Hello,

We fit out and run cocktail bars for hotels and events. We want a two-armed robot bartender built into its own mobile counter: about 60 stations a year, serviced by our own technicians, who must be able to swap a failed arm joint on site.

It mixes layered drinks in front of guests, ten hours a night. Each arm carries 3 kg at the tool flange, gripper included, holds a glass 750 mm from its shoulder, moves it at 1 m/s at arm's length, and returns to a spot within 1 mm. The flange must be ISO 9409-1-50-4-M6, because we own other tools. It handles tumblers up to 85 mm across and stemmed glasses, finds them where staff set them down, and serves at least five spirits from 0.7 l bottles in 25 ml measures. A spill of 0.3 l must be caught.

The station stands in a bay 2000 wide and 1250 deep, next to counters 860 mm high. With its arms parked it passes a 2000 mm high door, and it weighs at most 350 kg. Two people move it between rooms. Power is 230 V, 1950 W at most, through our leads with IEC 60320 C19 connectors.

There is no fence, so ISO 10218-1 and ISO/TS 15066 apply. Guests lean on the front edge: allow 1000 N. Guests and staff each need an emergency stop in reach, and staff must be able to free a trapped person by moving an arm by hand.

You can count on a general workshop for machining, welding, sheet metal, plastics, woodwork, printing, finishing and electronics, with outside foundries, forges, moulders, extruders, stampers and gear cutters.

Regards,
Technical department

## Design

I start with the arm, because it decides everything under it. Of the 3 kg at the flange, an electric gripper takes about 1 kg, which leaves 2 kg for a glass. I give the arm 300 mm from shoulder centre to elbow, 300 mm to the wrist centre and 130 mm to the flange. A tumbler sits about 150 mm beyond that, so the reach is 880 mm against the 750 asked.

With that reach the torso needs no waist axis. I put the bottle rack at the robot's right, and its farthest measure is about 530 mm from the right shoulder. The shoulders point 44° forward and 14° up, so both hands meet over the counter. The robot stands 280 mm behind the middle of the top, with about 580 mm clear in front of its plinth.

Six axes an arm would do for placing a glass, but then each hand position leaves the elbow only a few fixed places, and with bottles on one side and a second arm on the other some of those are taken. I use seven: roll and bend at shoulder, elbow and wrist, and a last roll at the tool.

**Fourteen joints in three sizes**

The gears have to be free of backlash. A planetary gear with 3 arc minutes of play moves the glass 0.00087 × 880 = 0.8 mm from one joint alone, and the whole arm is allowed 1 mm. So every joint gets a 100:1 strain wave gear with its own crossed roller bearing. With the flexspline held, the rotor turns 101 times per turn.

I estimate the pods that hold the joints at 6.3, 4.0 and 2.7 kg from shoulder to wrist. With the arm stretched level, the shoulder bend carries (1.0 × 0.22 + 4.0 × 0.33 + 0.8 × 0.52 + 2.7 × 0.63 + 1 × 0.79 + 2 × 0.88) × 9.81 = 61 N·m, plus a few for its own pod. A size 25 joint is rated at 80. One pod for all three places would be simpler, but with 6.3 kg at elbow and wrist the same sum gives 91 N·m, and the shoulder fails. So J1 and J2 are size 25, J3 and J4 size 20 (40 N·m), and J5 to J7 size 14 (10 N·m).

The motors follow. At 65 % efficiency they give 1.4 × 101 × 0.65 = 92 N·m, then 49 and 18, each above its joint's rating. The wrist is the tight one: (2 × 0.28 + 1 × 0.19) × 9.81 = 7.4 N·m, and the pod's own weight brings it to about 9 of 10.

The shoulder turns at 90°/s, so the glass moves at 1.57 × 0.88 = 1.4 m/s. Spring-applied brakes of 1.2 N·m hold 1.2 × 101 = 121 N·m at the first four joints. In a stop the gears' friction adds to that, up to 121 / 0.65 = 186 N·m, above their peaks of 155 in size 25 and 80 in size 20. A gear that fails in a stop drops the arm, so the same brake needs weaker springs, of 0.85 N·m at J1 and J2 and 0.4 at J3 and J4: at most 132 and 62 N·m in a stop, and without friction still 86 and 40, the gears' full rating. Board and shaft diameter stay common to both sizes. The output screws stand it: sixteen M3 on a 62 mm circle hold about 16 × 2200 N × 0.15 × 0.031 m = 164 N·m. The smaller brakes of J5 to J7 need weaker springs too: 0.3 × 101 / 0.65 = 47 N·m is above their gears' peak of 28, 0.15 × 101 / 0.65 = 23 N·m is not.

Wires outside the arms would catch on bottles, so every joint is hollow. The large joints have a 15 mm bore for a 5.4 mm bundle, the small ones 10.3 mm for 3.6 mm. The wires run from drive to drive, are tied on the axis at each joint's motor end and held again beyond its output, so they twist along a free length and the plugs feel nothing. Travel limits are in software only, which leaves the bundles dependent on it, and when an arm is freed by hand nothing keeps its roll joints from overtwisting them. J1, J3, J5 and J7 each need a fixed stop just beyond their range.

**Links on one side, joints in eggs**

A fork round each elbow would need a second bearing and make the arm wider. The crossed rollers take the tilting moment alone, so each link passes its pod on one side and the pod folds by it. The gap at the joint rings narrows to 0.6 mm, and to 1.2 mm at the tool flange, too small for a finger.

At 120 a year of each shape, links and pods are sand cast in A356, each round one core, and only seats, flanges and cover faces are milled. One casting sets both joint axes of a pod. The pod covers are injection moulded ABS, with draft and four sunk screws. The link covers, one of them with a window for a socket, are laser sintered in PA12 without tools. The torso is two vacuum-formed ABS shells that carry none of the arms' load.

From each shoulder the load goes through a 12.7 mm wing plate into a yoke block whose slanted ends set the shoulder angles, then two 15.88 mm spine plates and a welded plinth. Both arms stretched forward put about 100 N·m on each spine plate below the yoke. Beside the lower yoke screw, where the plate is 48 mm wide, that is 100 000 / (15.88 × 48² / 6) = 16 MPa before the screw holes come off. Even the 23 mm behind that hole would carry it alone at 71 MPa, below the alloy's fatigue strength of 97. The thickness is there for M8 threads in the edges.

**A counter that gets wet and leaned on**

Bolting the robot to the worktop would be easy, but 18 mm acrylic creeps under a standing load, and about 250 N·m of overturning would tilt the shoulders. A 19 mm steel plate therefore rises through the top and is welded to two frame rails. The gap round it is sealed.

The frame is 38.1 × 2.1 mm square steel tube. With 1000 N over the middle post, the lower front rail spans 1070 mm between casters: 1000 × 1070 / 4 = 268 N·m on 3440 mm³ is 78 MPa. The same push acts 80 mm outside the front feet, 80 N·m against roughly 270 × 9.81 × 0.47 = 1240 N·m of weight. Skins, doors and panels are laser-cut DC01, bent or rolled where their shape needs it. The top is routed, with a pocket for an acetal drip tray.

An arm with all joints at rated torque and full speed draws 16.4 A at 48 V. Both arms and 200 W of 24 V make 1770 W, or about 1950 W from the mains. Two 48 V supplies, breakers and contactors stand on a panel behind the doors. Two contactors in series cut the 48 V and also the 24 V that feeds brakes and gate drivers, so a stop closes the brakes.

Gears, motors, brakes, encoders, grippers, supplies, controller, cameras, levelling casters and spirit measures are bought.

**Putting it together, and taking a joint out**

Each joint is built and closed on the bench, then screwed into its pod or shoulder mount. The arms grow outward from the shoulder, threading wires at each joint, and the link and pod covers go on last. The cabinet is welded and coated, gets its switchgear through the open back, then the top, then the robot. To swap a joint, a technician removes covers, unplugs the wires, cuts their ties, takes the plug housing off those that run through the joint, unbolts the link on its output, pulls out the joint ring, undoes the screws under it and draws the module out with its drive board.

**What the bar gets**

The model below has none of the changes I call for yet; all of them must be in before its release.

- Payload 3 kg: met at the shoulder, with 61 N·m and a few more of 80; not shown at the wrist bend, where about 9 of 10 N·m rests on estimated masses and leaves out starts and stops. The pod must be weighed, and the torque worked out over a whole drink.
- Reach: met, 880 mm. Speed: met with nobody in reach, 1.4 m/s; missed while guests lean on the front edge, where contact allows only 0.5 m/s, and no motion with a head over the worktop. Whether that is fast enough in front of guests is for you to answer, and stays open.
- Return within 1 mm: to be tested.
- Ten hours a night: to be tested, for the motors' heat and the life of the twisting wires.
- Flange: met in bolt circle, threads, pilot bore and dowel hole; its rim is 78 mm, so a tool that centres on the standard's 63 mm rim won't fit. Its front must be turned down to that.
- Glasses: met, the gripper opens 110 mm for the 85 asked, and closes on a stem. Finding them, with two fisheye cameras in a fixed head: to be tested.
- Five spirits: missed as drawn, with four spirits and grenadine on the five measures fitted; the empty sixth place needs a measure too. Working the measures with a glass, and layering a drink: to be tested.
- Spill: met only over the drip tray, which holds 0.4 l; missed elsewhere, since the flat worktop has no rim. It needs one all round, proud of the next counters, its height to be tested with 0.3 l.
- Bay: met, 1762 of 2000 mm over knob and stop buttons, which leaves 238 mm for the lead's plug, and 1100 of 1250 mm deep. Counter height: met, 860 mm to the worktop; the rim against spills will stand above that.
- Door: met, 1630 of 2000 mm over the head with the arms parked lower.
- Mass: met by estimate, 270 to 300 of 350 kg; to be weighed. Moving it with two people: to be tested.
- Power: to be measured with every joint at its rating, where the estimate of 1950 W leaves nothing spare; missed in short peaks, which the controller's limit of 20 A an arm lets rise to about 2300 W. It must be set to 14 A, which gives (2 × 14 × 48 + 200) × 1950 / 1770 = 1700 W and slows loaded starts. Inlet: met, C20.
- Leaning guest: met, with 78 MPa in the lower rail, of 235 at yield, and no tipping. The top's round corners stand about 80 mm beyond the frame: 1000 × 80 / (295 × 18² / 6) = 5 MPa, where acrylic breaks at about 70.
- Joint swap on site: met in layout; the time is to be tested.
- Emergency stops: met for staff, in the plinth's back (936 mm high). For guests, to be tested at the right end (750 mm high, 320 mm back in the gap to the next counter), and missed further left, where the stop on the left end is low, at 445 mm. The front needs a stop above each door, at most 1720 / 4 = 430 mm along from any guest and guarded against leaning.
- Freeing a person by hand: met with the mains on, by a hold-to-run button for each arm; the push it takes, and how fast the arm sinks once its brakes open, are to be tested. Missed in a power cut, because the brakes need 24 V to open. Brakes and drives need a battery for this, its size to be worked out.
- ISO 10218-1 and ISO/TS 15066: to be tested. Contact is sensed from motor current only, so the forces must be measured. Half the arm's 14.8 kg and the 3 kg at its flange meet a chest of 40 kg like 10.4 × 40 / 50.4 = 8.25 kg. At 1 m/s the chest would take √(25 000 N/m × 8.25 kg) × 1 = 454 N, with 280 allowed: the controller must keep to 0.5 m/s, or 227 N, while a safety scanner sees anyone in reach. A head must not be struck at all, so the arms must halt while one is over the worktop.

design.py (build123d, millimetres) builds the pieces and their assembly, and ends with product, the parts list, where each made piece names the folder of its shop programs. Part 1 of 5:

FILE: design.py
"""A bartending workstation: a robot with two seven-axis arms on a wheeled cabinet, with a rack of bottles."""
import math
from bisect import bisect
from collections import defaultdict
from dataclasses import dataclass, replace
from functools import cache
from itertools import accumulate

from build123d import *


def sin(degrees):
    return math.sin(math.radians(degrees))


def cos(degrees):
    return math.cos(math.radians(degrees))


def tan(degrees):
    return math.tan(math.radians(degrees))


def circle_of(pitch_d, count, first=0.0):
    return [(pitch_d / 2 * cos(first + 360 * k / count), pitch_d / 2 * sin(first + 360 * k / count)) for k in range(count)]


def corners(x, y):
    return [(x, y), (-x, y), (-x, -y), (x, -y)]


# ================================================================ Sizes

PITCH = {2: 0.4, 2.5: 0.45, 3: 0.5, 4: 0.7, 5: 0.8, 6: 1, 8: 1.25, 10: 1.5}
CLEAR = {2.5: 2.9, 3: 3.4, 4: 4.5, 5: 5.5, 6: 6.6, 8: 9, 10: 11}
PRESS, CLOSE, SLIP, BOND, LEAD_IN = 0.03, 0.02, 0.04, 0.06, 0.5  # on the diameter: tight, locating, sliding, glued; the chamfer of seats and spigots
EDGE_BREAK = 0.25  # on sheets that a hand meets, and that are too large to tumble
CLINCH = {3: (4.2, 6.3, 1.5), 4: (5.4, 7.9, 2)}  # a clinch nut's shank, body and height
LOCK_WASHER, WIDE_WASHER = (4.3, 8, 0.8), (10.5, 30, 2.5)  # bore, outside, thickness
RIVET_NUT_D, RIVET_NUT_L, STUD_L, STUD_FLANGE_T, LUG_T = 6, 9, 10, 0.8, 0.8  # all M4


# ---------------------------------------------------------------- Joint modules


@dataclass(frozen=True)
class Spindle:
    """What goes with one size of hollow shaft: cable tube, bearings, seal, brake, encoders and board."""
    name: str
    journal_d: float
    bore_d: float
    tube_d: float  # as ground
    tube_stock: float
    spigot_d: float  # of the hub, which centres the driven link
    bearing: str
    bearing_d: float
    bearing_w: float
    race_d: float  # between the bearing's rings
    seal_d: float
    seal_w: float
    brake_d: float
    brake_l: float
    tail_bearing: str  # of the cable tube
    tail_d: float
    ring_d: float  # of both encoder rings
    track_d: float  # midway between a ring's two tracks, which lie 3.6 apart
    board_d: float
    post_pcd: float
    post_screw: float
    lead_r: float  # where the motor's leads pass the back wall
    lead_d: float
    notch_r: float  # and where they pass the board
    plug_r: tuple  # bus in, bus out, motor
    power_wires: int  # side by side in each pole of the 48 V
    bundle_d: float

    tube_bore = property(lambda s: s.tube_stock - 2 * TUBE_WALL)
    stub_d = property(lambda s: s.journal_d - 1.6)


@dataclass(frozen=True)
class Size:
    """One size of joint. Its origin is the middle of the output face; the motor lies toward -Z."""
    name: str
    spindle: Spindle
    gear_d: float
    gear_l: float
    race_l: float  # the fixed ring of the crossed roller bearing, with the flexspline's brim
    spline_d: float
    flex_d: float
    pilot_d: float
    wave_l: float
    out_pcd: float
    out_screws: int
    fix_pcd: float
    fix_screws: int
    screw: int
    fix_screw_l: int
    body_d: float
    stator_d: float
    stator_l: float
    rotor_d: float
    rotor_bore: float

    z_gear = property(lambda s: -s.gear_l)
    z_plate = property(lambda s: s.z_gear - PLATE_T)
    z_seat = property(lambda s: s.z_plate - HOUSING_FLANGE_T)
    z_stator = property(lambda s: s.z_plate - 2 - s.stator_l)
    z_wall = property(lambda s: s.z_stator - 1)
    z_back = property(lambda s: s.z_wall - s.spindle.bearing_w - PRELOAD_ROOM - 1)
    z_brake = property(lambda s: s.z_back - s.spindle.brake_l)
    z_board = property(lambda s: s.z_brake - ENCODER_ROOM)
    flex_bore = property(lambda s: s.flex_d - 2 * FLEX_WALL)
    diaphragm_d = property(lambda s: s.spline_d + 2)
    nose_d = property(lambda s: s.flex_bore - 2 * NOSE_GAP)
    o_ring_bore = property(lambda s: s.spline_d + 5)
    recess_d = property(lambda s: s.gear_d + 4)


LARGE = Spindle("large", journal_d=25, bore_d=20, tube_d=17, tube_stock=17.462, spigot_d=28, bearing="6805", bearing_d=37, bearing_w=7, race_d=28.8, seal_d=32, seal_w=4,
                brake_d=54, brake_l=14, tail_bearing="6703", tail_d=23, ring_d=34.5, track_d=27, board_d=75, post_pcd=65, post_screw=3, lead_r=30.5, lead_d=6, notch_r=30,
                plug_r=(26.5, 26.5, 23), power_wires=4, bundle_d=5.4)
SMALL = Spindle("small", journal_d=17, bore_d=13.5, tube_d=12, tube_stock=12.7, spigot_d=20, bearing="6803", bearing_d=26, bearing_w=5, race_d=19.9, seal_d=23, seal_w=3,
                brake_d=38, brake_l=11, tail_bearing="6701", tail_d=18, ring_d=30, track_d=22.5, board_d=55, post_pcd=47, post_screw=2.5, lead_r=21.5, lead_d=4.5, notch_r=22.5,
                plug_r=(19.5, 19.5, 18.3), power_wires=1, bundle_d=3.6)
SIZE_25 = Size("25", LARGE, gear_d=110, gear_l=34, race_l=22, spline_d=85, flex_d=63, pilot_d=67, wave_l=14, out_pcd=77, out_screws=16, fix_pcd=102, fix_screws=12,
               screw=4, fix_screw_l=35, body_d=93, stator_d=85, stator_l=26, rotor_d=52, rotor_bore=36)
SIZE_20 = Size("20", LARGE, gear_d=90, gear_l=29, race_l=18, spline_d=70, flex_d=51, pilot_d=54, wave_l=12, out_pcd=62, out_screws=16, fix_pcd=84, fix_screws=12,
               screw=3, fix_screw_l=30, body_d=77, stator_d=70, stator_l=22, rotor_d=42, rotor_bore=31)
SIZE_14 = Size("14", SMALL, gear_d=70, gear_l=23.5, race_l=15, spline_d=50, flex_d=35, pilot_d=38, wave_l=10, out_pcd=44, out_screws=8, fix_pcd=64, fix_screws=8,
               screw=3, fix_screw_l=30, body_d=57, stator_d=50, stator_l=16, rotor_d=30, rotor_bore=22)
PLATE_T, HOUSING_FLANGE_T, PRELOAD_ROOM, ENCODER_ROOM, BOARD_T = 3, 3, 1, 6, 1.6
FLEX_WALL, BRIM_T, WAVE_Z, HUB_T, SPIGOT_H, TUBE_WALL, TUBE_TOP, BRAKE_EAR_T = 0.5, 2.5, -4, 2.5, 5, 1.2, 3, 2
NOSE_GAP, DIAPHRAGM_GAP = 1, 0.5  # the room in which the flexspline's tube and diaphragm flex
COLLAR_T, COLLAR_H, O_RING_CORD, O_RING_GROOVE = 1.6, 2.3, 1, (1.587, 0.75)  # the housing's collar round the brim; the groove's width and depth
DOWEL_D, DOWEL_OUT, KEEPER_D = 3, 5, 2.5  # a module's dowel stands out behind its flange; two screws keep the module shut on the bench
FIRST_POST, PLUG_ANGLES, WRIST_OUTLET = 60, (270, 90, 0), (-19, 19)  # the large board's fused socket for the three small joints
BEND_CLOCKING = 25  # turns a pod's bend joint, so that no post stands in the way of the roll joint's wires
DISC_HUB_Z, DISC_T, DISC_TEETH = 0.5, 1.8, 12  # from the housing's back to the shoulder that the brake's hub stops on
ENCODER_GAP, ENCODER_L, ENCODER_LIP = 1.3, 4.4, 1.2  # a ring's face is 0.4 over its chip, which is 0.9 high
SPACER_L, SPIDER_T, SPIDER_ARM, TAIL_W, CLAMP_T, TONGUE_H = 7, 4.76, 7, 4, 2.5, 6
SPIDER_Z = BOARD_T + SPACER_L  # from the board's underside
TIE_Z = SPIDER_Z + SPIDER_T + CLAMP_T + TONGUE_H / 2 - 0.5
GEAR_RATIO = 101  # 100:1 gears with the flexspline held

# ---------------------------------------------------------------- Arms


@dataclass(frozen=True)
class Pod:
    """An egg that holds two joints. Their axes cross at its origin: the bend joint looks along Z, the roll joint along X."""
    name: str
    bend: Size
    roll: Size
    bend_z: float  # to the outer face of each joint's ring
    roll_x: float
    proud: float  # how far the roll joint's output stands beyond its ring
    seam: tuple  # the cover's parting: its height at the origin, and its slope
    screws: tuple  # along the parting and to each side
    fan: tuple  # control chords of the skin: inner x, z, outer x, z, half width


@dataclass(frozen=True)
class Link:
    """A curved one-sided link, from a roll joint at its origin, about X, to a bend joint about Z."""
    name: str
    root: Size
    proud: float
    pod: Pod
    length: float
    throat: tuple  # the inner face: where it crosses X, its lean, and the radius of its knee
    cover_z: float
    pocket_x: float  # centre of the pocket's near end
    rows: tuple  # x, half width, bottom, top, fullness above and below, widest line

    r = property(lambda link: link.rows[0][1])


SHOULDER_POD = Pod("Shoulder", SIZE_25, SIZE_20, 86, 138, 14, (-13, 25), ((-38, 56), (62, 43)),
                   ((64, 80, -64, 80, 64), (69, 69, -72, 20, 75), (70, 70, -152, -71, 86), (88, 61, 41, -151, 89), (84, 60, 57, -56, 62), (132, 54, 132, -54, 54)))
ELBOW_POD = Pod("Elbow", SIZE_20, SIZE_14, 78, 130, 0, (-14, 25), ((-34, 51), (54, 38)),
                ((54, 72, -54, 72, 54), (59, 62, -66, 18, 68), (58, 64, -150, -68, 86), (82, 53, 48, -147, 79), (78, 53, 51, -45, 56), (124, 47, 124, -47, 47)))
WRIST_POD = Pod("Wrist", SIZE_14, SIZE_14, 74, 108, 12, (-12, 30), ((-30, 47), (52, 39)),
                ((47, 68, -47, 68, 47), (52, 58, -58, 19, 62), (53, 60, -142, -54, 81), (70, 49, 27, -131, 74), (68, 51, 46, -61, 62), (102, 42, 102, -42, 42)))
SHOULDER_LINK = Link("Shoulder", SIZE_25, 0, SHOULDER_POD, 150, (34, 13, 21), 115, 132,
                     ((0, 64, -64, 64, 2, 2, 0), (12, 64, -64, 68, 2, 2, 2), (38, 64, -64, 97, 2.4, 2.7, 30), (68, 64, -60, 118, 3, 4, 68), (105, 64, -50, 124, 3.5, 6, 89), (150, 64, -40, 125, 3.6, 6, 92)))
UPPER_LINK = Link("Upper arm", SIZE_20, 14, ELBOW_POD, 162, (42, 17, 28), 105, 136,
                  ((0, 54, -54, 54, 2, 2, 0), (16, 54, -54, 58, 2, 2, 2), (45, 53, -54, 85, 2.4, 2.7, 28), (78, 52, -50, 107, 3, 4, 62), (115, 53, -40, 114, 3.5, 6, 81), (162, 54, -30, 115, 3.6, 6, 84)))
FORE_LINK = Link("Forearm", SIZE_14, 0, WRIST_POD, 170, (37, 23, 36), 100, 134,
                 ((0, 47, -47, 47, 2, 2, 0), (14, 47, -47, 51, 2, 2, 2), (45, 46, -47, 79, 2.4, 2.8, 28), (80, 44, -44, 101, 3, 4, 60), (120, 45, -36, 109, 3.5, 6, 77), (170, 47, -26, 110, 3.6, 6, 80)))
LINKS = (SHOULDER_LINK, UPPER_LINK, FORE_LINK)
RING_W, RING_GAP, RING_SPIGOT = 6, 0.6, 3
RINGS = {128: SIZE_25, 108: SIZE_20, 94: SIZE_14, 84: SIZE_14}  # outside diameter, and the joint that it surrounds
POD_R, CAST_WALL, COVER_WALL, SEAT_T, LUG_D, LUG_H, COVER_GRIP = 75, 4, 2.5, 10, 12, 13, 3
LINK_FLANGE_T, LINK_PAD, POCKET_WALL, ROOT_WALL, THROAT_COVER_T, SPOT_FACE = 8, 2, 11, 6, 2.5, 0.6
PORT_X, PORT_SIZE, PORT_T, PORT_SCREWS, COVER_ROOM = 20, (14, 40), 2.28, ((0, 27), (0, -27), (-12, 10), (-12, -10)), 4.5  # in the upper arm's cover, from the elbow's axis
COVER_RIM = 1  # the least thickness that a link's cover ends in
RANGES = (170, 105, 170, 115, 170, 110, 170)  # each way from the stretched arm
FOREARM_MIDDLE = {"left": -90, "right": 90}  # of J5's range, so that the hands can fold in front of the chest
RATINGS = {"25": (80, 155, 90), "20": (40, 80, 120), "14": (10, 28, 180)}  # rated and peak N m, degrees a second
POSE = {"left": (-15, 84, 102, -82, -18, -101, 60), "right": (33, -66, 46, -95, 32, -94, 0)}
NEAR_GLASS = {"left": (-53, 38, 129, -95, 5, -57, -15), "right": (167, -59.5, 39.3, -111.1, 101.7, 89.4, 0)}
AT_GLASS = {"left": (-64.6, 51, 136.6, -91.9, 11.3, -45.6, -18.5), "right": (160.1, -64.5, 31, -112, 90.1, 81.5, 0)}
JAW_ON_STEM = 0.2  # degrees of the gripper's cranks

# Tool flange to ISO 9409-1-50-4-M6
FLANGE_D, FLANGE_T, FLANGE_PCD, FLANGE_PILOT, FLANGE_PILOT_H, FLANGE_DOWEL = 78, 10, 50, 31.5, 4, 6
FLANGE_NOTCH_D, FLANGE_NOTCH_PCD, FLANGE_NOTCH_H = 16, 82, 7
ADAPTER_D, ADAPTER_T, GRIPPER_PILOT, TOOL_CABLE_D = 75, 10, 30, 22
GRIPPER_SCREWS, GRIPPER_FOOT_T, GRIPPER_RECESS = corners(10, 30), 4, 30
CRANK_AT, ROCKER_AT, GRIPPER_LINK_L = (13, 60), (31, 48), 57  # the pivots of each parallelogram
CRANK_TEETH, CRANK_TOOTH = 26, ((-1.25, 4.1), (-0.6, 4), (0, 3.3), (0.5, 2.4), (1, 1.3))  # module 1: height over the pitch circle, half angle
JAW_SHUT, JAW_OPEN, JAW_GRIP = -2, 68, 7.5  # degrees of the cranks, for 110 of stroke; the jaw under its screws' heads
FINGER_W, FINGER_L, FINGER_T, FINGER_SCREWS = 22, 52, 4.76, ((0, 6), (0, 16))
PAD_L, PAD_T, PAD_VEE = 30, 3, 1.2
TIE_MOUNT_H = 3.5

# ---------------------------------------------------------------- Body; its origin is under the plinth, where the two shells meet

TORSO_ROWS = ((100, 139, -120, 70, 3.2, 3.6, 0), (170, 151, -122, 92, 3.1, 3.6, 0), (245, 175, -122, 133, 2.8, 3.4, 0), (330, 206, -122, 177, 2.5, 3.1, 0),
              (385, 214, -122, 191, 2.4, 2.9, 0), (445, 209, -120, 196, 2.4, 2.7, 0), (505, 194, -110, 190, 2.5, 2.6, 0), (560, 170, -92, 163, 2.7, 2.6, 0))  # z, half width, back, front
TORSO_CROWN = ((592, 142, -70, 132, 2.9, 2.6, 0), (610, 108, -46, 100, 2.9, 2.6, 0), (617, 62, -24, 56, 2.7, 2.6, 0), (619, 15, -8, 14, 2.4, 2.4, 0))
TORSO_FOOT, TORSO_DRAFT, SHELL_T, SHELL_SEAM, GLUE_GAP = 137, 3, 3, 0.3, 0.15
BACK_Y = -TORSO_ROWS[2][2]
BEAD_PATH = ((42, 207), (68, 235), (95, 280), (116, 320), (123, 358), (118, 390), (104, 427), (83, 473), (65, 520), (58, 562), (64, 596), (84, 622))  # x, z
BEAD_W, BEAD_T, BEAD_JOINT_Z = 9, 1.6, 460
BOW_TIE_Z, BOW_TIE_W, BOW_TIE_H = 470, 108, 56
SHOULDER_AT, SHOULDER_SWEEP, SHOULDER_RISE = (204, -165, 509), 44, 14  # the first joint's ring; degrees forward and up
MOUNT_D, MOUNT_L, MOUNT_PCD, MOUNT_SPIGOT, MOUNT_WAIST, MOUNT_DOWEL = 128, 112, 110, 97, (102, -91, -58), 6  # inside the cowl
COWL_SECTIONS = ((-21, 0, 0, 71), (-52, -3, -4, 77), (-135, -22, -22, 99))  # along the joint's axis, outward, up, radius
COWL_BORE, SHOULDER_HOLE_D = 132, 134
WING_T, WING_R, WING_REACH, WING_SCREWS, WING_DOWELS = 12.7, 66, 97, (-22, 11, 44), (-5.5, 27.5)  # one row along the block's end
YOKE_D, YOKE_H, YOKE_Z = 38.1, 101.6, 451
NECK_Y, NECK_D, NECK_WALL, NECK_FOOT, NECK_TOP, NECK_COVER_D, NECK_HOLE_D = -153, 25.4, 3, 455, 696, 76, 32
NECK_LIP = ((-45, 563), (0, 492, 21), (45, 563))  # x, z: trims the cover's edge where it runs out on the chest
SPINE_T, SPINE_X, SPINE_FOOT_SCREWS, SPINE_YOKE_SCREWS, BACK_SCREWS_Z = 15.88, 30, (-34, 0, 34), (-35, 35), (200, 332)
SPINE_BACK = ((0, BACK_SCREWS_Z[1] + 10, 20), (-86, 415, 20))  # its sloping edge
CHEST_SCREWS, BELLY_SCREW_Y = ((17.5, 0), (-17.5, 0)), -61
HEAD_AT, HEAD_NOD, HEAD_W, HEAD_FRONT, HEAD_BACK, HEAD_DOME, HEAD_SKIRT, CHIN_DEPTH = (0, -197, 701), 14, 238, 68, 94, 66, 14, 33
HEAD_SCREWS, CHIN_RIB = ((34, -42), (-34, -42), (58, 52), (-58, 52)), 4
CAMERA_X, CAMERA_Z, CAMERA_D, CAMERA_FRONT, CAMERA_L, CAMERA_BAR_Y, CAMERA_BAR_T, CAMERA_POST_X = 66, -30.5, 30, -58, 50, -20, 3.04, 30
LENS_R, LENS_H = 14, 5  # the fisheye's dome
PLINTH_HALF, CHEEK_W, PLINTH_H, PLINTH_FRONT, BASE_T, CHEEK_T, PLINTH_SHEET, PLINTH_BEND = 238, 78, 135, -70, 15.88, 9.53, 1.9, 3
CHEEK = ((148, 0), (148, 140), (60, 228), (-40, 228), (-230, 52), (-243, 0))  # y, z
CHEEK_NOTCH_Z, CHEEK_NOTCH_W, CHEEK_SCREWS = 190, 12, (18, 84)  # room for the torso; screws up the slope
PLINTH_BOLTS, PLINTH_DOWELS, PLINTH_CABLES = [(x, y + 40) for x, y in corners(115, 75)], ((115, 40), (-115, 40)), (0, 85, 50)
PANEL_AT, PANEL_W, PANEL_H = (20, 85), 150, 110  # in each cheek's outer plate
PANEL_SCREWS = corners(PANEL_W / 2 - 8, PANEL_H / 2 - 8)
TERMINALS_AT, TERMINALS_SIZE, PENDANT_AT = (0, 24), (64, 30), (0, -4)
LOUVRE_W, LOUVRE_PITCH, LOUVRE_Y, LOUVRE_SLATS = 70, 12, -24, 3  # under the pendant's socket
RELEASE_AT, RELEASE_D, RELEASE_STROKE = ((-46, 11), (-46, -8)), 12, 1.5  # the left and the right arm's brake release, in the left cheek
REAR_STOP_AT, SWITCH_HOLE_D = (70, 75), 22.3  # x and z in the plinth's back, and the hole of IEC 60947-5-1
POWER_BOARD, POWER_BOARD_Z, POWER_BOARD_SCREWS, POWER_BOARD_LIFT = (86, 96), 255, corners(38, 43), 18
POWER_PLUGS = ((-21, -35), (22, -38), (-21, 36), (21, 36), (2, -38), (36, -26))  # 48 V, control, left arm, right arm, brakes, release buttons

# ---------------------------------------------------------------- Cabinet

TOP_W, TOP_D, TOP_R, TOP_Z, TOP_T, EDGE_H, EDGE_T, OVERHANG = 1720, 1100, 230, 860, 18, 37, 12, 20
SKIN_T, SKIN_FOOT, SKIN_BEND = 1.52, 92, 1.5
SKIN_X, SKIN_Y, SKIN_R = TOP_W / 2 - OVERHANG, TOP_D / 2 - OVERHANG, TOP_R - OVERHANG
TUBE, TUBE_T = 38.1, 2.1  # the frame
RAIL_X, RAIL_Y, FRAME_TOP = SKIN_X - SKIN_T - TUBE / 2, SKIN_Y - SKIN_T - TUBE / 2, TOP_Z - TOP_T
STUB_Y = SKIN_R - SKIN_Y + TUBE / 2  # where the round corners end, and the front skin meets the end panels
CASTER_X, CASTER_Y, CASTER_H, CASTER_SCREWS, CASTER_EAR_T, CASTER_PLATE, CASTER_PLATE_T = 535, 470, 102, corners(35, 35), 7, 100, 9.53
LOW_RAIL_Z, HIGH_RAIL_Z = CASTER_H + CASTER_PLATE_T + TUBE / 2, FRAME_TOP - TUBE / 2
FLOOR_Z, FLOOR_T, ROBOT_RAIL_X, DOOR_POST_X = LOW_RAIL_Z + TUBE / 2, 1.9, 170, 490
POST_L, CROSS_RAIL_L = HIGH_RAIL_Z - LOW_RAIL_Z - TUBE, 2 * RAIL_Y - TUBE
POST_MID_Z, POST_SCREWS, TOP_SCREWS_Y = (HIGH_RAIL_Z + LOW_RAIL_Z) / 2, (-230, 0, 230), (-380, 40, 430)
ROBOT_Y, MOUNTING_PLATE, MOUNTING_T = 280, (200, -60, 140), 19.05  # half width, front and rear from the robot's origin
DOOR_W, DOOR_H, DOOR_Z, DOOR_GAP, DOOR_RIM, DOOR_PIVOT, DOOR_SWING = 461.5, 524, 472, 3, 18, (8, 10), 92
DOOR_PLAY = 0.8  # between its hinges, and behind the latch's tongue
LATCH_X, LATCH_W, LATCH_H, LATCH_CUTOUT, LATCH_SPINDLE_Z = 66, 33, 138, (26, 120), 40
HINGE_SCREWS = (12, 30)  # from the door's edge
SWITCH_PANEL = (-280, 360, 265, 770, 20)  # on the left end: y, y, z, z, and how far it stands out
ISOLATOR_AT, STOP_AT, INLET_AT = (130, 545), (130, 445), (130, 340)  # y, z
RIGHT_STOP_AT = (-230, 750)  # at the front of the right end, within a guest's reach
E_PANEL_W, E_PANEL_H, E_PANEL_T = 2 * CASTER_X + TUBE, 500, 2.28  # 250 behind the doors
DEVICES = {"Breaker": (36, 84, 70), "DC breaker": (36, 84, 70), "Earth bar": (44, 14, 16), "Terminal rail": (52, 48, 40), "Supply 24 V": (115, 215, 30), "Supply 48 V": (127, 295, 41), "Contactor": (45, 78, 86),
           "Brake chopper": (70, 110, 36)}  # width, height, depth
DEVICE_ROW = (("Earth bar", -388), ("Breaker", -336), ("Terminal rail", -282), ("Supply 24 V", -188), ("Supply 48 V", -50), ("Supply 48 V", 100), ("DC breaker", 198),
              ("Contactor", 258), ("Contactor", 320), ("Brake chopper", 392))  # left to right
DEVICE_TOP, EARTH_STUD = 130, (-420, 100)  # from the middle of the panel
FRAME_STUD_Z, DOOR_STUD_Z, BACK_STUD_AT = 200, 280, (680, 250)  # earth
CONTROLLER, CONTROLLER_AT = (380, 360, 160), (-450, 270)
CONTROLLER_SCREWS = corners(CONTROLLER[0] / 2 + 11, 140)

# ---------------------------------------------------------------- On the worktop

RACK_AT, RACK_TURN, RACK_SPAN, RACK_H, RACK_FOOT_T = (-704, -262), -64, 370, 472, 12.7
RACK_RAIL_L, RACK_RAIL_H, RACK_RAIL_T, RACK_RAIL_Z = 540, 46, 6.35, 410
HOLDERS, HOLDER_PITCH, BOTTLE_OUT, BOTTLE_D, BOTTLE_H, MEASURE_STROKE = 6, 94, 86, 80, 290, 10
TRAY_AT, TRAY_W, TRAY_D, TRAY_H, TRAY_WALL, TRAY_FLOOR, GRID_T = (0, -375), 330, 220, 12, 2.5, 6, 0.91
STAND_AT, STAND_BASE, STAND_H, STAND_TUBE, STAND_WALL, STAND_TOP, STAND_T = (628, -335), (-385, -150, 60, 60), 238, 76.2, 3, (-90, -50, 60, 50), 6
SIGN_AT, SIGN_W, SIGN_H, SIGN_T = (-20, 45), 150, 68, 3
TUMBLERS, COCKTAIL_AT = ((-450, 175), (-545, 250), (-620, 335), (-705, 250)), (92, 10)


# ================================================================ Features


@dataclass
class Holes:
    """A pattern of holes that go into a face. A tapped hole's depth is its thread's; a blind one is drilled three pitches further."""
    face: Plane
    spots: list
    d: float
    depth: float
    kind: str = "drill"  # drill, ream or tap
    blind: bool = False
    counterbore: tuple = None  # diameter, depth
    countersink: float = 0

    @property
    def places(self):
        return [self.face.location * Pos(x, y) for x, y in self.spots]

    @property
    def drill_depth(self):
        return self.depth + (3 * PITCH[self.d] if self.kind == "tap" else 1 if self.kind == "ream" else 0) * self.blind

    @property
    def drill_d(self):
        return {"drill": self.d, "ream": round(self.d - 0.1, 1) if self.d < 13 else round(self.d) - 0.5}.get(self.kind) or round(self.d - PITCH[self.d] + 0.001, 2 if self.d < 3 else 1)

    @property
    def threads(self):
        return [{"male": False, "d": self.d, "pitch": PITCH[self.d], "from": point(at), "to": point(at, z=-self.depth)} for at in self.places if self.kind == "tap"]


def point(at, x=0.0, y=0.0, z=0.0):
    return [round(v, 4) for v in (at * Pos(x, y, z)).position]


def way(at, x=0.0, y=0.0, z=0.0):
    return [round(v, 7) for v in ((at * Pos(x, y, z)).position - at.position).normalized()]


def top(z):
    return Plane.XY.offset(z)


def underside(z):
    return Plane((0, 0, z), x_dir=(1, 0, 0), z_dir=(0, 0, -1))


def chamfered(points):
    """A closed outline; a third number at a corner is its chamfer."""
    out = []
    for before, here, after in zip(points[-1:] + points[:-1], points, points[1:] + points[:1]):
        if len(here) == 2:
            out.append(here)
        else:
            out += [tuple(h + (o - h) * here[2] / math.dist(here[:2], other[:2]) for h, o in zip(here[:2], other)) for other in (before, after)]
    return out


def outline(points):
    """A flat face; a third number at a corner is its radius."""
    with BuildSketch(mode=Mode.PRIVATE) as sketch:
        Polygon(*[p[:2] for p in points], align=None)
        for x, y, radius in (p for p in points if len(p) == 3):
            fillet(sketch.vertices().sort_by_distance((x, y, 0))[0], radius)
    return sketch.sketch


def spun(profile):
    with BuildPart(mode=Mode.PRIVATE) as solid:
        with BuildSketch(Plane.XZ):
            Polygon(*chamfered(list(profile)), align=None)
        revolve(axis=Axis.Z)
    return solid.part


def turn(profile, at=Plane.XY, mode=Mode.ADD):
    """Revolves a half section of (radius, z) about the plane's normal."""
    add(spun(profile).moved(at.location), mode=mode)


def band(bore, d, z0, z1):
    """The half section of a plain ring, or with no bore of a cylinder."""
    return [(d / 2, z1), (d / 2, z0), (bore / 2, z0), (bore / 2, z1)]


def pad(shape, plane, height, mode=Mode.ADD, both=False):
    """Extrudes an outline, or a sketch, from a plane."""
    flat = outline(shape) if isinstance(shape, (list, tuple)) else shape
    extrude(flat.moved(plane.location), amount=height, dir=plane.z_dir, both=both, mode=mode)


def oblong(x0, y0, x1, y1, radius=0.0):
    return [(*p, radius) if radius else p for p in ((x0, y0), (x1, y0), (x1, y1), (x0, y1))]


def block(x0, x1, y0, y1, z0, z1, radius=0.0, mode=Mode.ADD):
    pad(oblong(x0, y0, x1, y1, radius), top(z0), z1 - z0, mode)


def drill(*patterns):
    for holes in patterns:
        r, mouth = holes.d / 2, [(holes.d / 2, 0)]
        if holes.counterbore:
            mouth = [(holes.counterbore[0] / 2, 0), (holes.counterbore[0] / 2, -holes.counterbore[1]), (r, -holes.counterbore[1])]
        if holes.countersink:
            mouth = [(holes.countersink / 2, 0), (r, r - holes.countersink / 2)]
        core = [(holes.drill_d / 2, -holes.depth), (holes.drill_d / 2, -holes.drill_depth)] if holes.blind and holes.kind == "tap" else []
        tool = spun([(0, 0), *mouth, (r, -holes.depth if core else -holes.drill_depth), *core, (0, -holes.drill_depth - 0.3 * holes.drill_d * holes.blind)])
        add([tool.moved(at) for at in holes.places], mode=Mode.SUBTRACT)


def make_turned(profile, *patterns):
    with BuildPart() as piece:
        turn(profile)
        drill(*patterns)
    return piece.part


def make_plate(points, thickness, *patterns):
    with BuildPart() as plate:
        pad(points, Plane.XY, thickness)
        drill(*patterns)
    return plate.part


def strip(path, thickness):
    """The section of a bent sheet. The path is its inside, and turns left round each (x, y, radius)."""
    runs = [Vector(b[0] - a[0], b[1] - a[1]).normalized() for a, b in zip(path, path[1:])]
    outside = []
    for corner, a, b in zip(path, runs[:1] + runs, runs + runs[-1:]):
        mitre = thickness / (1 + a.dot(b))
        outside.append((corner[0] + (a.Y + b.Y) * mitre, corner[1] - (a.X + b.X) * mitre, *(radius + thickness for radius in corner[2:])))
    return outside + path[::-1]


def break_edges(sheet, thickness, size):
    """Chamfers both sides of every cut through a sheet; a size of 0 leaves it as it comes off the laser."""
    def across(edge):
        return abs(edge.length - thickness) < 1e-3
    if size:
        chamfer([edge for face in sheet.faces() if any(map(across, face.edges())) for edge in face.edges() if not across(edge)], size)


def make_mirrored(piece, about=Plane.YZ):
    with BuildPart() as other_hand:
        add(piece)
        mirror(about=about, mode=Mode.REPLACE)
    return other_hand.part


# ---------------------------------------------------------------- Standard parts

HEADS = {"ISO4762": {2.5: (4.5, 2.5, 2), 3: (5.5, 3, 2.5), 4: (7, 4, 3), 5: (8.5, 5, 4), 6: (10, 6, 5), 8: (13, 8, 6), 10: (16, 10, 8)},
         "ISO7380": {2.5: (4.7, 1.4, 1.5), 3: (5.7, 1.65, 2), 4: (7.6, 2.2, 2.5)}, "ISO10642": {3: (6.72, 1.86, 2), 4: (8.96, 2.48, 2.5), 8: (17.92, 4.96, 5)},
         "ISO4026": {2: (2, 3.5, 0.9), 6: (6, 5, 3)}}  # head diameter, head height, key


def make_screw(standard, d, length):
    head_d, head_h, key = HEADS[standard][d]
    r, tip = head_d / 2, min(0.12 * d, 0.6)
    head = {"ISO4762": [(0, head_h), (r, head_h, 0.1 * d), (r, 0), (d / 2, 0)], "ISO10642": [(0, 0), (r, 0), (d / 2, -head_h)], "ISO4026": [(0, 0), (r, 0)],
            "ISO7380": [(0, head_h), (0.45 * r, head_h), (0.8 * r, 0.6 * head_h), (r, 0.15 * head_h), (r, 0), (d / 2, 0)]}[standard]
    with BuildPart() as screw:
        turn([*head, (d / 2, -length, tip), (0, -length)])
        with BuildSketch(top(head[0][1])):
            RegularPolygon(key / 2, 6, major_radius=False)
        extrude(amount=-0.55 * head_h, mode=Mode.SUBTRACT)
    return screw.part


def make_dowel(d, length):
    return make_turned([(0, length), (d / 2, length, 0.1 * d), (d / 2, 0, 0.1 * d), (0, 0)])


def make_insert(d, length):
    return make_turned(band(d, d + 1, -length, 0))


def make_clinch_nut(d):
    shank, body, height = CLINCH[d]
    return make_turned([(d / 2, height), (body / 2, height), (body / 2, 0), (shank / 2, 0), (shank / 2, -0.9), (d / 2, -0.9)])


def make_rivet_nut():
    """Its flush head and the bulge that is upset behind the wall are left out"""
    return make_turned(band(4, RIVET_NUT_D + 2 * PRESS, -RIVET_NUT_L, 0))


def make_weld_stud():
    return make_turned([(0, STUD_L), (2, STUD_L, 0.4), (2, STUD_FLANGE_T), (2.75, STUD_FLANGE_T), (2.75, 0), (0, 0)])


def make_nut(d, across, height):
    with BuildPart() as nut:
        with BuildSketch():
            RegularPolygon(across / 2, 6, major_radius=False)
            Circle(d / 2, mode=Mode.SUBTRACT)
        extrude(amount=height)
    return nut.part


def make_washer(bore, d, thickness):
    return make_turned(band(bore, d, 0, thickness))


def make_tie_mount():
    """A saddle that a cable tie passes under; the bundle lies along X."""
    with BuildPart() as mount:
        block(-6, 6, -6, 6, 0, 1, 1.5)
        block(-3.5, 3.5, -2.5, 2.5, 1, TIE_MOUNT_H)
        block(-1.8, 1.8, -3, 3, 1, TIE_MOUNT_H - 1, mode=Mode.SUBTRACT)
    return mount.part


# ---------------------------------------------------------------- Sculpted bodies

UPRIGHT = Plane((0, 0, 0), x_dir=(0, 0, 1), z_dir=(0, -1, 0))  # for rows that rise along Z, with their top toward the front


def section(x, half, z0, z1, powers, mid, lean):
    """An outline across X: widest at height mid, z0 to z1 high."""
    edges = []
    for high, power in zip((z1 - mid, z0 - mid), powers):
        inward = min(lean * abs(high), 0.6 * half)
        turns = [k * math.pi / 200 for k in range(201)]
        rise = [abs(math.sin(t)) ** (2 / power) if 0 < k < 200 else 0 for k, t in enumerate(turns)]
        fine = [((half - inward * r) * math.copysign(abs(math.cos(t)) ** (2 / power), math.cos(t)), mid + high * r) for t, r in zip(turns, rise)]
        run = [0, *accumulate(math.dist(a, b) for a, b in zip(fine, fine[1:]))]
        spots = [(bisect(run, s := run[-1] * k / 12) - 1, s) for k in range(1, 12)]
        between = [[a + (b - a) * (s - run[i]) / (run[i + 1] - run[i]) for a, b in zip(fine[i], fine[i + 1])] for i, s in spots]
        ways = [Vector(0, -inward, way * high).normalized() * (run[-1] / 12) for way in (1, -1)]
        edges.append(Edge.make_spline([Vector(x, *p) for p in (fine[0], *between, fine[-1])], ways, parameters=list(range(13)), scale=False))
    return Wire(edges)


def evenly(rows, count):
    """Rows at even steps, on curves that pass through the given ones and never overshoot them."""
    steps = [math.hypot(b[0] - a[0], max(abs(v - u) for u, v in zip(a[1:4], b[1:4]))) for a, b in zip(rows, rows[1:])]
    rates = [[(v - u) / h for u, v in zip(a, b)] for a, b, h in zip(rows, rows[1:], steps)]
    slopes = [rates[0], *([2 * p * q / (p + q) if p * q > 0 else 0 for p, q in zip(a, b)] for a, b in zip(rates, rates[1:])), rates[-1]]
    out = []
    for i in range(count):
        s, k = i * sum(steps) / (count - 1), 0
        while k < len(steps) - 1 and s > steps[k]:
            s, k = s - steps[k], k + 1
        t, h = s / steps[k], steps[k]
        out.append([(1 + 2 * t) * (1 - t) ** 2 * a + t * (1 - t) ** 2 * h * p + t * t * (3 - 2 * t) * b + t * t * (t - 1) * h * q
                    for a, b, p, q in zip(rows[k], rows[k + 1], slopes[k], slopes[k + 1])])
    return out


def sculpted(rows, at=Plane.XY, draft=0.0, count=22):
    """A smooth solid along X through rows of (x, half width, bottom, top, fullness above, fullness below, widest line)."""
    lean = math.tan(math.radians(draft))
    return Solid.make_loft([at * section(x, half, z0, z1, (up, down), mid, lean) for x, half, z0, z1, up, down, mid in evenly(rows, count)])


def inset(rows, wall):
    """The rows of the room behind a wall."""
    out = []
    for k, row in enumerate(rows):
        a, b = rows[max(k - 1, 0)], rows[min(k + 1, len(rows) - 1)]
        half, z0, z1 = (wall * math.hypot(1, (b[i] - a[i]) / (b[0] - a[0])) for i in (1, 2, 3))
        fuller = (1 / (1 / power - wall * (1 - 2 ** (1 / power - 0.5)) / (0.62 * row[1])) for power in row[4:6])  # keeps the corners as thick as the sides
        out.append((row[0], row[1] - half, row[2] + z0, row[3] - z1, *fuller, row[6]))
    return out


def domed(row, depth, power=2.0):
    """Rows that close a body beyond its last row with a dome."""
    x, half, z0, z1, up, down, mid = row
    return [(x + depth * (1 - f ** power) ** (1 / power), half * f, mid + (z0 - mid) * f, mid + (z1 - mid) * f, up, down, mid)
            for f in (0.99, 0.96, 0.9, 0.8, 0.7, 0.55, 0.4, 0.25, 0.1)]


@cache
def pod_skin(pod, wall=0.0):
    """The egg round two joints: ellipses that fan from the bend ring, about Z, to the roll ring, about X."""
    shrink, sides = 1 - wall / POD_R, []
    for side in (1, -1):
        net = [[Vector(x, y, z) * shrink for x, y, z in ((xi, 0, zi), (xi, 2 * side * half, zi), (xo, 2 * side * half, zo), (xo, 0, zo))] for xi, zi, xo, zo, half in pod.fan]
        sides.append(Face.make_bezier_surface(net, [[1, 1 / 3, 1 / 3, 1]] * len(net)))
    ends = [Face(Wire([face.edges().sort_by(axis)[-1] for face in sides])) for axis in (Axis.Z, Axis.X)]
    return Solid(Shell(sides + ends))


@cache
def link_skin(link, wall=0.0):
    """A curved link before its throat is cut: round at its root on X, and ending in a crowned barrel about Z."""
    rows = inset(link.rows, wall)
    x, half, z0, z1, up, down, mid = rows[-1]
    for t in (15, 30, 42, 54, 64, 72, 79, 84):
        rows.append((x + half * sin(t), half * cos(t), z0, mid + (z1 - mid) * (1 - sin(t) ** up) ** (1 / up), up - (up - 2.4) * sin(t), down, mid))
    return sculpted(rows, count=26)


@cache
def torso_skin(wall=0.0):
    rows = inset(TORSO_ROWS + TORSO_CROWN[:1], wall)[:-1]
    return sculpted(rows + [(z - wall, half - wall / 2, back + wall / 2, front - wall / 2, *rest) for z, half, back, front, *rest in TORSO_CROWN], UPRIGHT, TORSO_DRAFT, 26)


@cache
def head_skin(wall=0.0):
    rim = (0, HEAD_W / 2 - wall, wall - HEAD_BACK, HEAD_FRONT - wall, 2.6, 2.1, 0)
    skirt = (-HEAD_SKIRT - wall, rim[1] - 3, rim[2] + 3, rim[3] - 3, *rim[4:])
    return sculpted([skirt, rim, *domed(rim, HEAD_DOME - wall, 1.9)], UPRIGHT, count=18)


@cache
def chin_skin(wall=0.0):
    """The shallow bowl under the head."""
    rim = (HEAD_SKIRT - wall, HEAD_W / 2 - 4.5 - 1.5 * wall, 1.5 * wall + 4.5 - HEAD_BACK, HEAD_FRONT - 4.5 - 1.5 * wall, 2.6, 2.1, 0)
    return sculpted([rim, *domed(rim, CHIN_DEPTH, 1.6)], Plane((0, 0, 0), x_dir=(0, 0, -1), z_dir=(0, -1, 0)), count=14)


# ================================================================ Joint modules


def joint_circle(pcd, count=8):
    """Screws that leave room for a dowel on +X."""
    return circle_of(pcd, count, 180 / count)


def keeper_spots(size):
    return circle_of(size.fix_pcd, 2, 90)


def clamped_holes(size, z, thickness):
    """In each ring that the joint's screws clamp to its seat: clearance for these, for the dowel and for the two keepers."""
    return [Holes(top(z), joint_circle(size.fix_pcd, size.fix_screws), CLEAR[size.screw], thickness), Holes(top(z), circle_of(size.fix_pcd, 1), DOWEL_D + 0.1, thickness),
            Holes(top(z), keeper_spots(size), CLEAR[KEEPER_D], thickness)]


def seat_holes(size, at):
    """In the shoulder that a joint is screwed to; at is the joint's own place. Its dowel slides in, and its keepers' heads have room."""
    face = Plane(at * Pos(0, 0, size.z_seat))
    return [Holes(face, joint_circle(size.fix_pcd, size.fix_screws), size.screw, SEAT_T, "tap"), Holes(face, circle_of(size.fix_pcd, 1), DOWEL_D + CLOSE, DOWEL_OUT + 1, "ream", True),
            Holes(face, keeper_spots(size), 2 * KEEPER_D, KEEPER_D + 0.5, blind=True)]


def output_holes(size, at):
    """In the flange of a link that a joint drives."""
    face, deep = Plane(at * Pos(0, 0, LINK_FLANGE_T + SPOT_FACE)), LINK_FLANGE_T + SPOT_FACE
    return [Holes(face, joint_circle(size.out_pcd, size.out_screws), CLEAR[size.screw], deep, counterbore=(8.5, SPOT_FACE)), Holes(face, circle_of(size.out_pcd, 1), DOWEL_D, deep, "ream")]


def motor_housing_profile(size):
    spindle, body, stator, floor = size.spindle, (size.body_d - SLIP) / 2, (size.stator_d + BOND) / 2, size.z_back + 1
    lip, seat, pilot, rim = spindle.race_d / 2 + 1, (spindle.bearing_d + CLOSE) / 2, (size.gear_d + CLOSE) / 2, size.z_gear + COLLAR_H  # both H7
    return [(pilot + COLLAR_T, rim, 0.3), (pilot + COLLAR_T, size.z_seat, LEAD_IN), (body, size.z_seat), (body, size.z_back, 1), (lip, size.z_back), (lip, floor),
            (seat, floor), (seat, size.z_wall, LEAD_IN), (stator - 1, size.z_wall), (stator - 1, size.z_stator), (stator, size.z_stator),
            (stator, size.z_plate, LEAD_IN), (pilot, size.z_plate), (pilot, rim, 0.3)]


def motor_housing_holes(size):
    spindle, wall, back = size.spindle, size.z_wall - size.z_back, underside(size.z_back)
    screws, dowel, keepers = clamped_holes(size, size.z_plate, HOUSING_FLANGE_T)
    return [screws, replace(dowel, d=DOWEL_D, kind="ream"), keepers, Holes(back, circle_of(spindle.post_pcd, 3, FIRST_POST), spindle.post_screw, wall + 1, "tap"),
            Holes(back, [(spindle.lead_r, 0)], spindle.lead_d, wall)]


def make_motor_housing(size):
    """A cup for the stator, with the rear bearing's seat in its floor. Its collar centres the bearing plate, and the gear by its stiff brim."""
    return make_turned(motor_housing_profile(size), *motor_housing_holes(size))


def bearing_plate_profile(size):
    spindle, nose, boss = size.spindle, size.nose_d / 2, size.stator_d / 2 - 0.5
    shoulder, lip = size.z_plate + spindle.bearing_w, spindle.journal_d / 2 + 1
    seal_floor, seat, rim = shoulder + spindle.seal_w + 0.5, (spindle.bearing_d - 0.01) / 2, (size.gear_d - CLOSE) / 2  # M6 and g6
    return [(nose, seal_floor + 1, 0.3), (nose, size.z_gear), (rim, size.z_gear, 0.3),
            (rim, size.z_plate, LEAD_IN), (boss, size.z_plate), (boss, size.z_plate - 1.5, 0.3), (size.rotor_d / 2 + 1, size.z_plate - 1.5),
            (size.rotor_d / 2 + 1, size.z_plate), (seat, size.z_plate, LEAD_IN), (seat, shoulder), (spindle.seal_d / 2, shoulder, 0.3),
            (spindle.seal_d / 2, seal_floor), (lip, seal_floor), (lip, seal_floor + 1)]


def bearing_plate_recesses(size):
    """Bore, outside and depth of the relief under the diaphragm, and of the O-ring's groove under the brim."""
    middle, (width, depth) = size.o_ring_bore + O_RING_CORD, O_RING_GROOVE
    return (size.nose_d, size.diaphragm_d, DIAPHRAGM_GAP), (middle - width, middle + width, depth)


def make_bearing_plate(size):
    """Closes the motor, and touches the flexspline at its brim only. Its nose holds the front bearing and the lip seal."""
    with BuildPart() as plate:
        turn(bearing_plate_profile(size))
        for bore, d, depth in bearing_plate_recesses(size):
            turn(band(bore, d, size.z_gear - depth, size.z_gear), mode=Mode.SUBTRACT)
        drill(*clamped_holes(size, size.z_gear, PLATE_T))
    return plate.part


def rotor_shaft_profile(size, grinding_stock=0.0):
    spindle = size.spindle
    journal, seat, stub = (d / 2 + grinding_stock for d in (spindle.journal_d + 0.01, spindle.journal_d - 1 + PRESS, spindle.stub_d - CLOSE))  # k5, p5 and f6
    shoulder, magnets, collar = spindle.race_d / 2 - 0.3, (size.rotor_bore - BOND) / 2, size.rotor_bore / 2 + 1
    wave_end, rear_end, end = WAVE_Z - size.wave_l, size.z_back - DISC_HUB_Z, size.z_board + ENCODER_GAP + ENCODER_LIP
    return [(seat, WAVE_Z, 0.3), (seat, wave_end), (journal, wave_end, 0.2), (journal, size.z_plate), (shoulder, size.z_plate), (shoulder, size.z_plate - 1.5),
            (collar, size.z_plate - 1.5), (collar, size.z_plate - 4), (magnets, size.z_plate - 4), (magnets, size.z_wall + 2, LEAD_IN), (shoulder, size.z_wall + 2),
            (shoulder, size.z_wall), (journal, size.z_wall), (journal, rear_end, 0.2), (seat, rear_end), (seat, size.z_brake + 1), (stub, size.z_brake + 1),
            (stub, end, 0.3), (spindle.bore_d / 2, end), (spindle.bore_d / 2, WAVE_Z)]


def make_rotor_shaft(size):
    """Hollow. From the front: wave generator, seal and bearing, magnets, bearing, brake hub, encoder ring.
    Wave generator and hub are pressed up to shoulders on ground seats, with retaining compound."""
    return make_turned(rotor_shaft_profile(size))


def output_hub_profile(size):
    spindle, pilot = size.spindle, (size.pilot_d - CLOSE) / 2
    spigot, socket, bore = (spindle.spigot_d - SLIP) / 2, (spindle.tube_d - PRESS) / 2, spindle.tube_bore / 2
    return [(spigot, SPIGOT_H, LEAD_IN), (spigot, 0), (pilot, 0, 0.3), (pilot, -HUB_T, LEAD_IN), (socket, -HUB_T, LEAD_IN), (socket, TUBE_TOP), (bore, TUBE_TOP), (bore, SPIGOT_H, 1.2)]


def make_output_hub(size):
    """Centres the driven link on the circular spline, and carries the cable tube. It slides into the spline's pilot by hand, so that no press loads the crossed rollers.
    Retaining compound of medium strength holds it against the drag of tube and encoder ring, and the link shuts it in."""
    return make_turned(output_hub_profile(size))


def cable_tube_end(size):
    return size.z_board - SPIDER_Z - TAIL_W


def make_cable_tube(size):
    """Keeps the wires off the rotor, and brings the output's angle back to the board. It is pressed into the hub, and its tail runs in a bearing."""
    return make_turned(band(size.spindle.tube_bore, size.spindle.tube_d, cable_tube_end(size), TUBE_TOP))


def clamp_screws(spindle):
    return circle_of(spindle.tail_d + 10, 3, FIRST_POST)[::2]


def tail_spider_holes(spindle):
    face = top(SPIDER_T)
    return [Holes(face, circle_of(spindle.post_pcd, 3, FIRST_POST), CLEAR[spindle.post_screw], SPIDER_T), Holes(face, clamp_screws(spindle), 2.5, SPIDER_T, "tap"),
            Holes(underside(0), [(0, 0)], spindle.tail_d - 0.01, SPIDER_T, "ream", countersink=spindle.tail_d + 0.6)]  # M6


def make_tail_spider(spindle):
    """Stands over the board, and holds the cable tube's bearing."""
    hub = spindle.tail_d / 2 + 3.5
    with BuildPart() as spider:
        with BuildSketch() as plan:
            Circle(hub)
            with PolarLocations(spindle.post_pcd / 4, 3, FIRST_POST):
                SlotCenterToCenter(spindle.post_pcd / 2, SPIDER_ARM)
            fillet(plan.vertices().sort_by_distance((0, 0, 0))[:6], 2)
        extrude(amount=SPIDER_T)
        drill(*tail_spider_holes(spindle))
    return spider.part


def make_cable_clamp(spindle):
    """The wires pass its eye and are tied to its tongue: they stay clear of the turning tube, and no twist reaches their plug."""
    face, eye, crown = spindle.bundle_d / 2, spindle.bundle_d + 2.4, CLAMP_T + TONGUE_H
    with BuildPart() as clamp:
        with BuildSketch():
            Circle(spindle.tail_d / 2)
            with PolarLocations(spindle.tail_d / 2, 2, FIRST_POST, -4 * FIRST_POST):
                SlotCenterToCenter(10, SPIDER_ARM)
        extrude(amount=CLAMP_T)
        pad([(face, CLAMP_T), (face + 3, CLAMP_T), (face + 3, crown - 1.2), (face + 3.8, crown - 1.2), (face + 3.8, crown), (face, crown, 1)], Plane.XZ.rotated((0, 0, 180)), 2.5, both=True)
        drill(Holes(underside(0), [(eye / 2 - face + 0.1, 0)], eye, CLAMP_T, countersink=eye + 2), Holes(top(CLAMP_T), clamp_screws(spindle), CLEAR[2.5], CLAMP_T))
    return clamp.part


def drive_board_shape(spindle):
    """Centre hole, where the notch for the motor's leads starts, and its width. The plugs' side is +Z."""
    return spindle.tube_d + 1.4, spindle.notch_r, spindle.lead_d + 2


def bus_nets(spindle):
    """The pins of a bus socket. The safe 24 V feeds the brakes and the gate drivers, and falls with the contactors."""
    return ["+48V"] * spindle.power_wires + ["+24V", "CANH"] + ["GND"] * spindle.power_wires + ["+24V_SAFE", "CANL"]


def make_drive_board(spindle):
    hole_d, notch_r, notch_w = drive_board_shape(spindle)
    with BuildPart() as board:
        turn(band(hole_d, spindle.board_d, 0, BOARD_T))
        block(notch_r, spindle.board_d, -notch_w / 2, notch_w / 2, 0, BOARD_T, 1, Mode.SUBTRACT)
        drill(Holes(top(BOARD_T), circle_of(spindle.post_pcd, 3, FIRST_POST), spindle.post_screw + 0.2, BOARD_T))
    return board.part


def joint_ring_profile(d):
    size = RINGS[d]
    spigot, bore, foot = size.recess_d / 2 + 0.04, size.gear_d / 2 + 0.4, -RING_W - RING_SPIGOT
    return [(d / 2, -RING_GAP, 0.6), (d / 2, -RING_W, 0.3), (spigot, -RING_W), (spigot, foot, LEAD_IN), (bore, foot), (bore, -RING_GAP)]


def make_joint_ring(d):
    """Closes the gap between two links, over the heads of the joint's screws. The next link shuts it in, so its fit may relax."""
    return make_turned(joint_ring_profile(d))


# ---------------------------------------------------------------- Bought parts of a joint


def raceway(size, play):
    """The square track of the crossed rollers, between the two rings."""
    r, z = size.spline_d / 2 + play, size.z_gear + (size.race_l + BRIM_T) / 2 - 1.5
    return [(r, z + 2.5), (r + 2.5, z), (r, z - 2.5)]


def spline_l(size):
    return size.gear_l - size.race_l + 2.5


def circular_spline_holes(size):
    return [Holes(top(0), joint_circle(size.out_pcd, size.out_screws), size.screw, spline_l(size), "tap"), Holes(top(0), circle_of(size.out_pcd, 1), DOWEL_D + CLOSE, 6, "ream", True)]


def make_circular_spline(size):
    """Its teeth are left plain"""
    bore, pilot = size.flex_d / 2 + 0.2, size.pilot_d / 2
    return make_turned([(size.spline_d / 2, 0, 0.3), (size.spline_d / 2, -spline_l(size)), (bore, -spline_l(size)), (bore, -HUB_T), (pilot, -HUB_T), (pilot, 0, 0.3)], *circular_spline_holes(size))

def make_roller_inner_ring(size):
    r, bore, foot = size.spline_d / 2, size.flex_d / 2 + 1.5, size.z_gear + BRIM_T + 0.5
    return make_turned([(r, -spline_l(size)), *raceway(size, 0), (r, foot), (bore, foot), (bore, -spline_l(size))])


def keeper_threads(size):
    return Holes(underside(size.z_gear + BRIM_T), keeper_spots(size), KEEPER_D, 6, "tap")


def make_roller_outer_ring(size):
    bore, foot, face = size.spline_d / 2 + 0.03, size.z_gear + BRIM_T, size.z_gear + size.race_l
    return make_turned([(bore, face), *raceway(size, 0.03), (bore, foot), (size.gear_d / 2, foot), (size.gear_d / 2, face)], *clamped_holes(size, face, face - foot)[:2], keeper_threads(size))


def make_flexspline(size):
    """A thin tube and diaphragm on a stiff brim."""
    wall, bore, skin, brim, root = size.flex_d / 2, size.flex_bore / 2, size.z_gear + FLEX_WALL, size.z_gear + BRIM_T, size.diaphragm_d / 2
    return make_turned([(wall, WAVE_Z + 0.5), (wall, skin), (root, skin), (root, brim), (size.gear_d / 2, brim), (size.gear_d / 2, size.z_gear, 0.3), (bore, size.z_gear, 0.3), (bore, WAVE_Z + 0.5)],
                       *clamped_holes(size, brim, BRIM_T))


def make_wave_generator(size):
    """The cam with its thin bearing, drawn round"""
    rim, bore, cam_end, end = size.flex_bore / 2 - 0.05, (size.spindle.journal_d - 1) / 2, WAVE_Z - 0.65 * size.wave_l, WAVE_Z - size.wave_l
    return make_turned([(rim, WAVE_Z, LEAD_IN), (rim, cam_end, LEAD_IN), (bore + 3, cam_end), (bore + 3, end), (bore, end, 0.2), (bore, WAVE_Z)])


def make_stator(size):
    """Potted: the laminations, and the winding's heads at both ends."""
    r, bore, front = size.stator_d / 2, size.rotor_d / 2 + 0.5, size.z_stator + size.stator_l
    return make_turned([(r, front, LEAD_IN), (r, size.z_stator, 0.3), (r - 1, size.z_stator), (r - 1, size.z_stator + 1), (bore + 1, size.z_stator + 1), (bore, size.z_stator + 4),
                        (bore, front - 4), (bore + 1, front)])


def make_rotor(size):
    return make_turned([(size.rotor_d / 2, size.z_plate - 4), (size.rotor_d / 2, size.z_stator + 2), (size.rotor_bore / 2, size.z_stator + 2), (size.rotor_bore / 2, size.z_plate - 4, 0.3)])


def rotor_bearing(spindle):
    """Bore, diameter between the rings, outside and width."""
    return spindle.journal_d, spindle.race_d, spindle.bearing_d, spindle.bearing_w


def tail_bearing(spindle):
    return spindle.tube_d, spindle.tube_d + 2.5, spindle.tail_d, TAIL_W


def ball_row(r, d, width):
    """The balls are drawn as a ridge of the inner ring, in the outer ring's groove"""
    ball = (d / 2 - r) / 3
    return [(r, width), (r, width / 2 + ball), (r + ball, width / 2), (r, width / 2 - ball), (r, 0)]


def make_bearing_inner(bore, race_d, d, width):
    return make_turned([*ball_row(race_d / 2, d, width), (bore / 2, 0, 0.3), (bore / 2, width, 0.3)])


def make_bearing_outer(_, race_d, d, width):
    return make_turned([*ball_row(race_d / 2 + 0.05, d, width), (d / 2, 0, 0.3), (d / 2, width, 0.3)])


def make_wave_spring(spindle):
    """Drawn flat at its fitted height; it is 2 high when free."""
    return make_turned(band(spindle.race_d + 2.5, spindle.bearing_d - 0.6, 0, PRELOAD_ROOM))


def make_lip_seal(spindle):
    r, lip, w = spindle.seal_d / 2, spindle.journal_d / 2, spindle.seal_w
    return make_turned([(r, w, 0.3), (r, 0), (lip + 0.6, 0), (lip, w - 1), (lip, w - 0.6), (lip + 0.8, w - 0.4), (lip + 1.3, 1), (r - 1, 1), (r - 1, w)])


def make_felt_ring(spindle):
    """Keeps the gear's grease out of the gap between rotor shaft and cable tube. It is stretched onto the tube, and is 2 thick when free."""
    return make_turned(band(spindle.tube_d - 0.5, spindle.journal_d - 1, WAVE_Z, -HUB_T))


def make_o_ring(size):
    with BuildPart() as ring:
        Torus((size.o_ring_bore + O_RING_CORD) / 2, O_RING_CORD / 2)
    return ring.part


def make_brake(spindle):
    """Magnet, springs, armature and counter plate, on three ears; the disc turns in the slot."""
    r, bore, slot = spindle.brake_d / 2, spindle.journal_d / 2 + 2.5, 4 - spindle.brake_l
    with BuildPart() as brake:
        turn([(r, 0), (r, -spindle.brake_l, LEAD_IN), (bore, -spindle.brake_l), (bore, slot - 1.9), (r - 2, slot - 1.9), (r - 2, slot + 0.1), (bore, slot + 0.1), (bore, 0)])
        with BuildSketch():
            with PolarLocations(spindle.post_pcd / 2 - 3, 3, FIRST_POST):
                SlotOverall(14, 8)
        extrude(amount=-BRAKE_EAR_T)
        drill(Holes(top(0), circle_of(spindle.post_pcd, 3, FIRST_POST), spindle.post_screw + 0.2, BRAKE_EAR_T))
    return brake.part


def brake_spline(spindle, play=0.0):
    root, tip, step = spindle.journal_d + 2 + play, spindle.journal_d + 4 + play, 360 / DISC_TEETH
    return [circle_of(d, 1, step * (k + share))[0] for k in range(DISC_TEETH) for d, share in ((root, -0.3), (tip, -0.2), (tip, 0.2), (root, 0.3))]


def make_brake_hub(spindle):
    with BuildPart() as hub:
        pad(brake_spline(spindle), top(-DISC_HUB_Z), 1 + DISC_HUB_Z - spindle.brake_l)
        drill(Holes(top(-DISC_HUB_Z), [(0, 0)], spindle.journal_d - 1, spindle.brake_l, countersink=spindle.journal_d - 0.7))
    return hub.part


def make_brake_disc(spindle):
    """Slides on the hub's spline, so it finds its own place in the slot and is gripped on both faces."""
    face = 4 - spindle.brake_l
    with BuildPart() as disc:
        turn(band(0, spindle.brake_d - 6, face - DISC_T, face))
        pad(brake_spline(spindle, 0.1), top(face), -DISC_T, Mode.SUBTRACT)
    return disc.part


def encoder_screw(spindle, bore):
    return Holes(Plane((0, spindle.ring_d / 2, (ENCODER_LIP + ENCODER_L) / 2), x_dir=(0, 0, 1), z_dir=(0, 1, 0)), [(0, 0)], 2, (spindle.ring_d - bore) / 2 + 0.2, "tap")


def make_rotor_encoder_ring(spindle):
    """Its face, at z = 0, bears a master track of 32 pole pairs and a nonius track of 31. It stops on the shaft's end."""
    r, bore, lip = spindle.ring_d / 2, spindle.stub_d / 2, spindle.bore_d / 2
    return make_turned([(r, ENCODER_L), (r, 0), (lip, 0), (lip, ENCODER_LIP), (bore, ENCODER_LIP), (bore, ENCODER_L, 0.3)], encoder_screw(spindle, spindle.stub_d))


def make_output_encoder_ring(spindle):
    """The same tracks, over the board's other side. It is set on the tube with a feeler gauge."""
    r, bore = spindle.ring_d / 2, (spindle.tube_d + 0.01) / 2
    return make_turned([(r, ENCODER_L), (r, 0), (bore, 0, 0.3), (bore, ENCODER_L)], encoder_screw(spindle, spindle.tube_d))


def standoff_l(spindle):
    return spindle.brake_l + ENCODER_ROOM - BRAKE_EAR_T


def standoff_hole(d, length):
    return Holes(top(length), [(0, 0)], d, min(7, length - 1), "tap")


def standoff_threads(d, length):
    return [{"male": True, "d": d, "pitch": PITCH[d], "from": [0, 0, 0], "to": [0, 0, -8]}, *standoff_hole(d, length).threads]


def make_standoff(d, length):
    with BuildPart() as standoff:
        with BuildSketch():
            RegularPolygon(HEADS["ISO4762"][d][0] / 2, 6, major_radius=False, rotation=30)
        extrude(amount=length)
        turn([(0, 0), (d / 2, 0), (d / 2, -8, 0.3), (0, -8)])
        drill(standoff_hole(d, length))
    return standoff.part
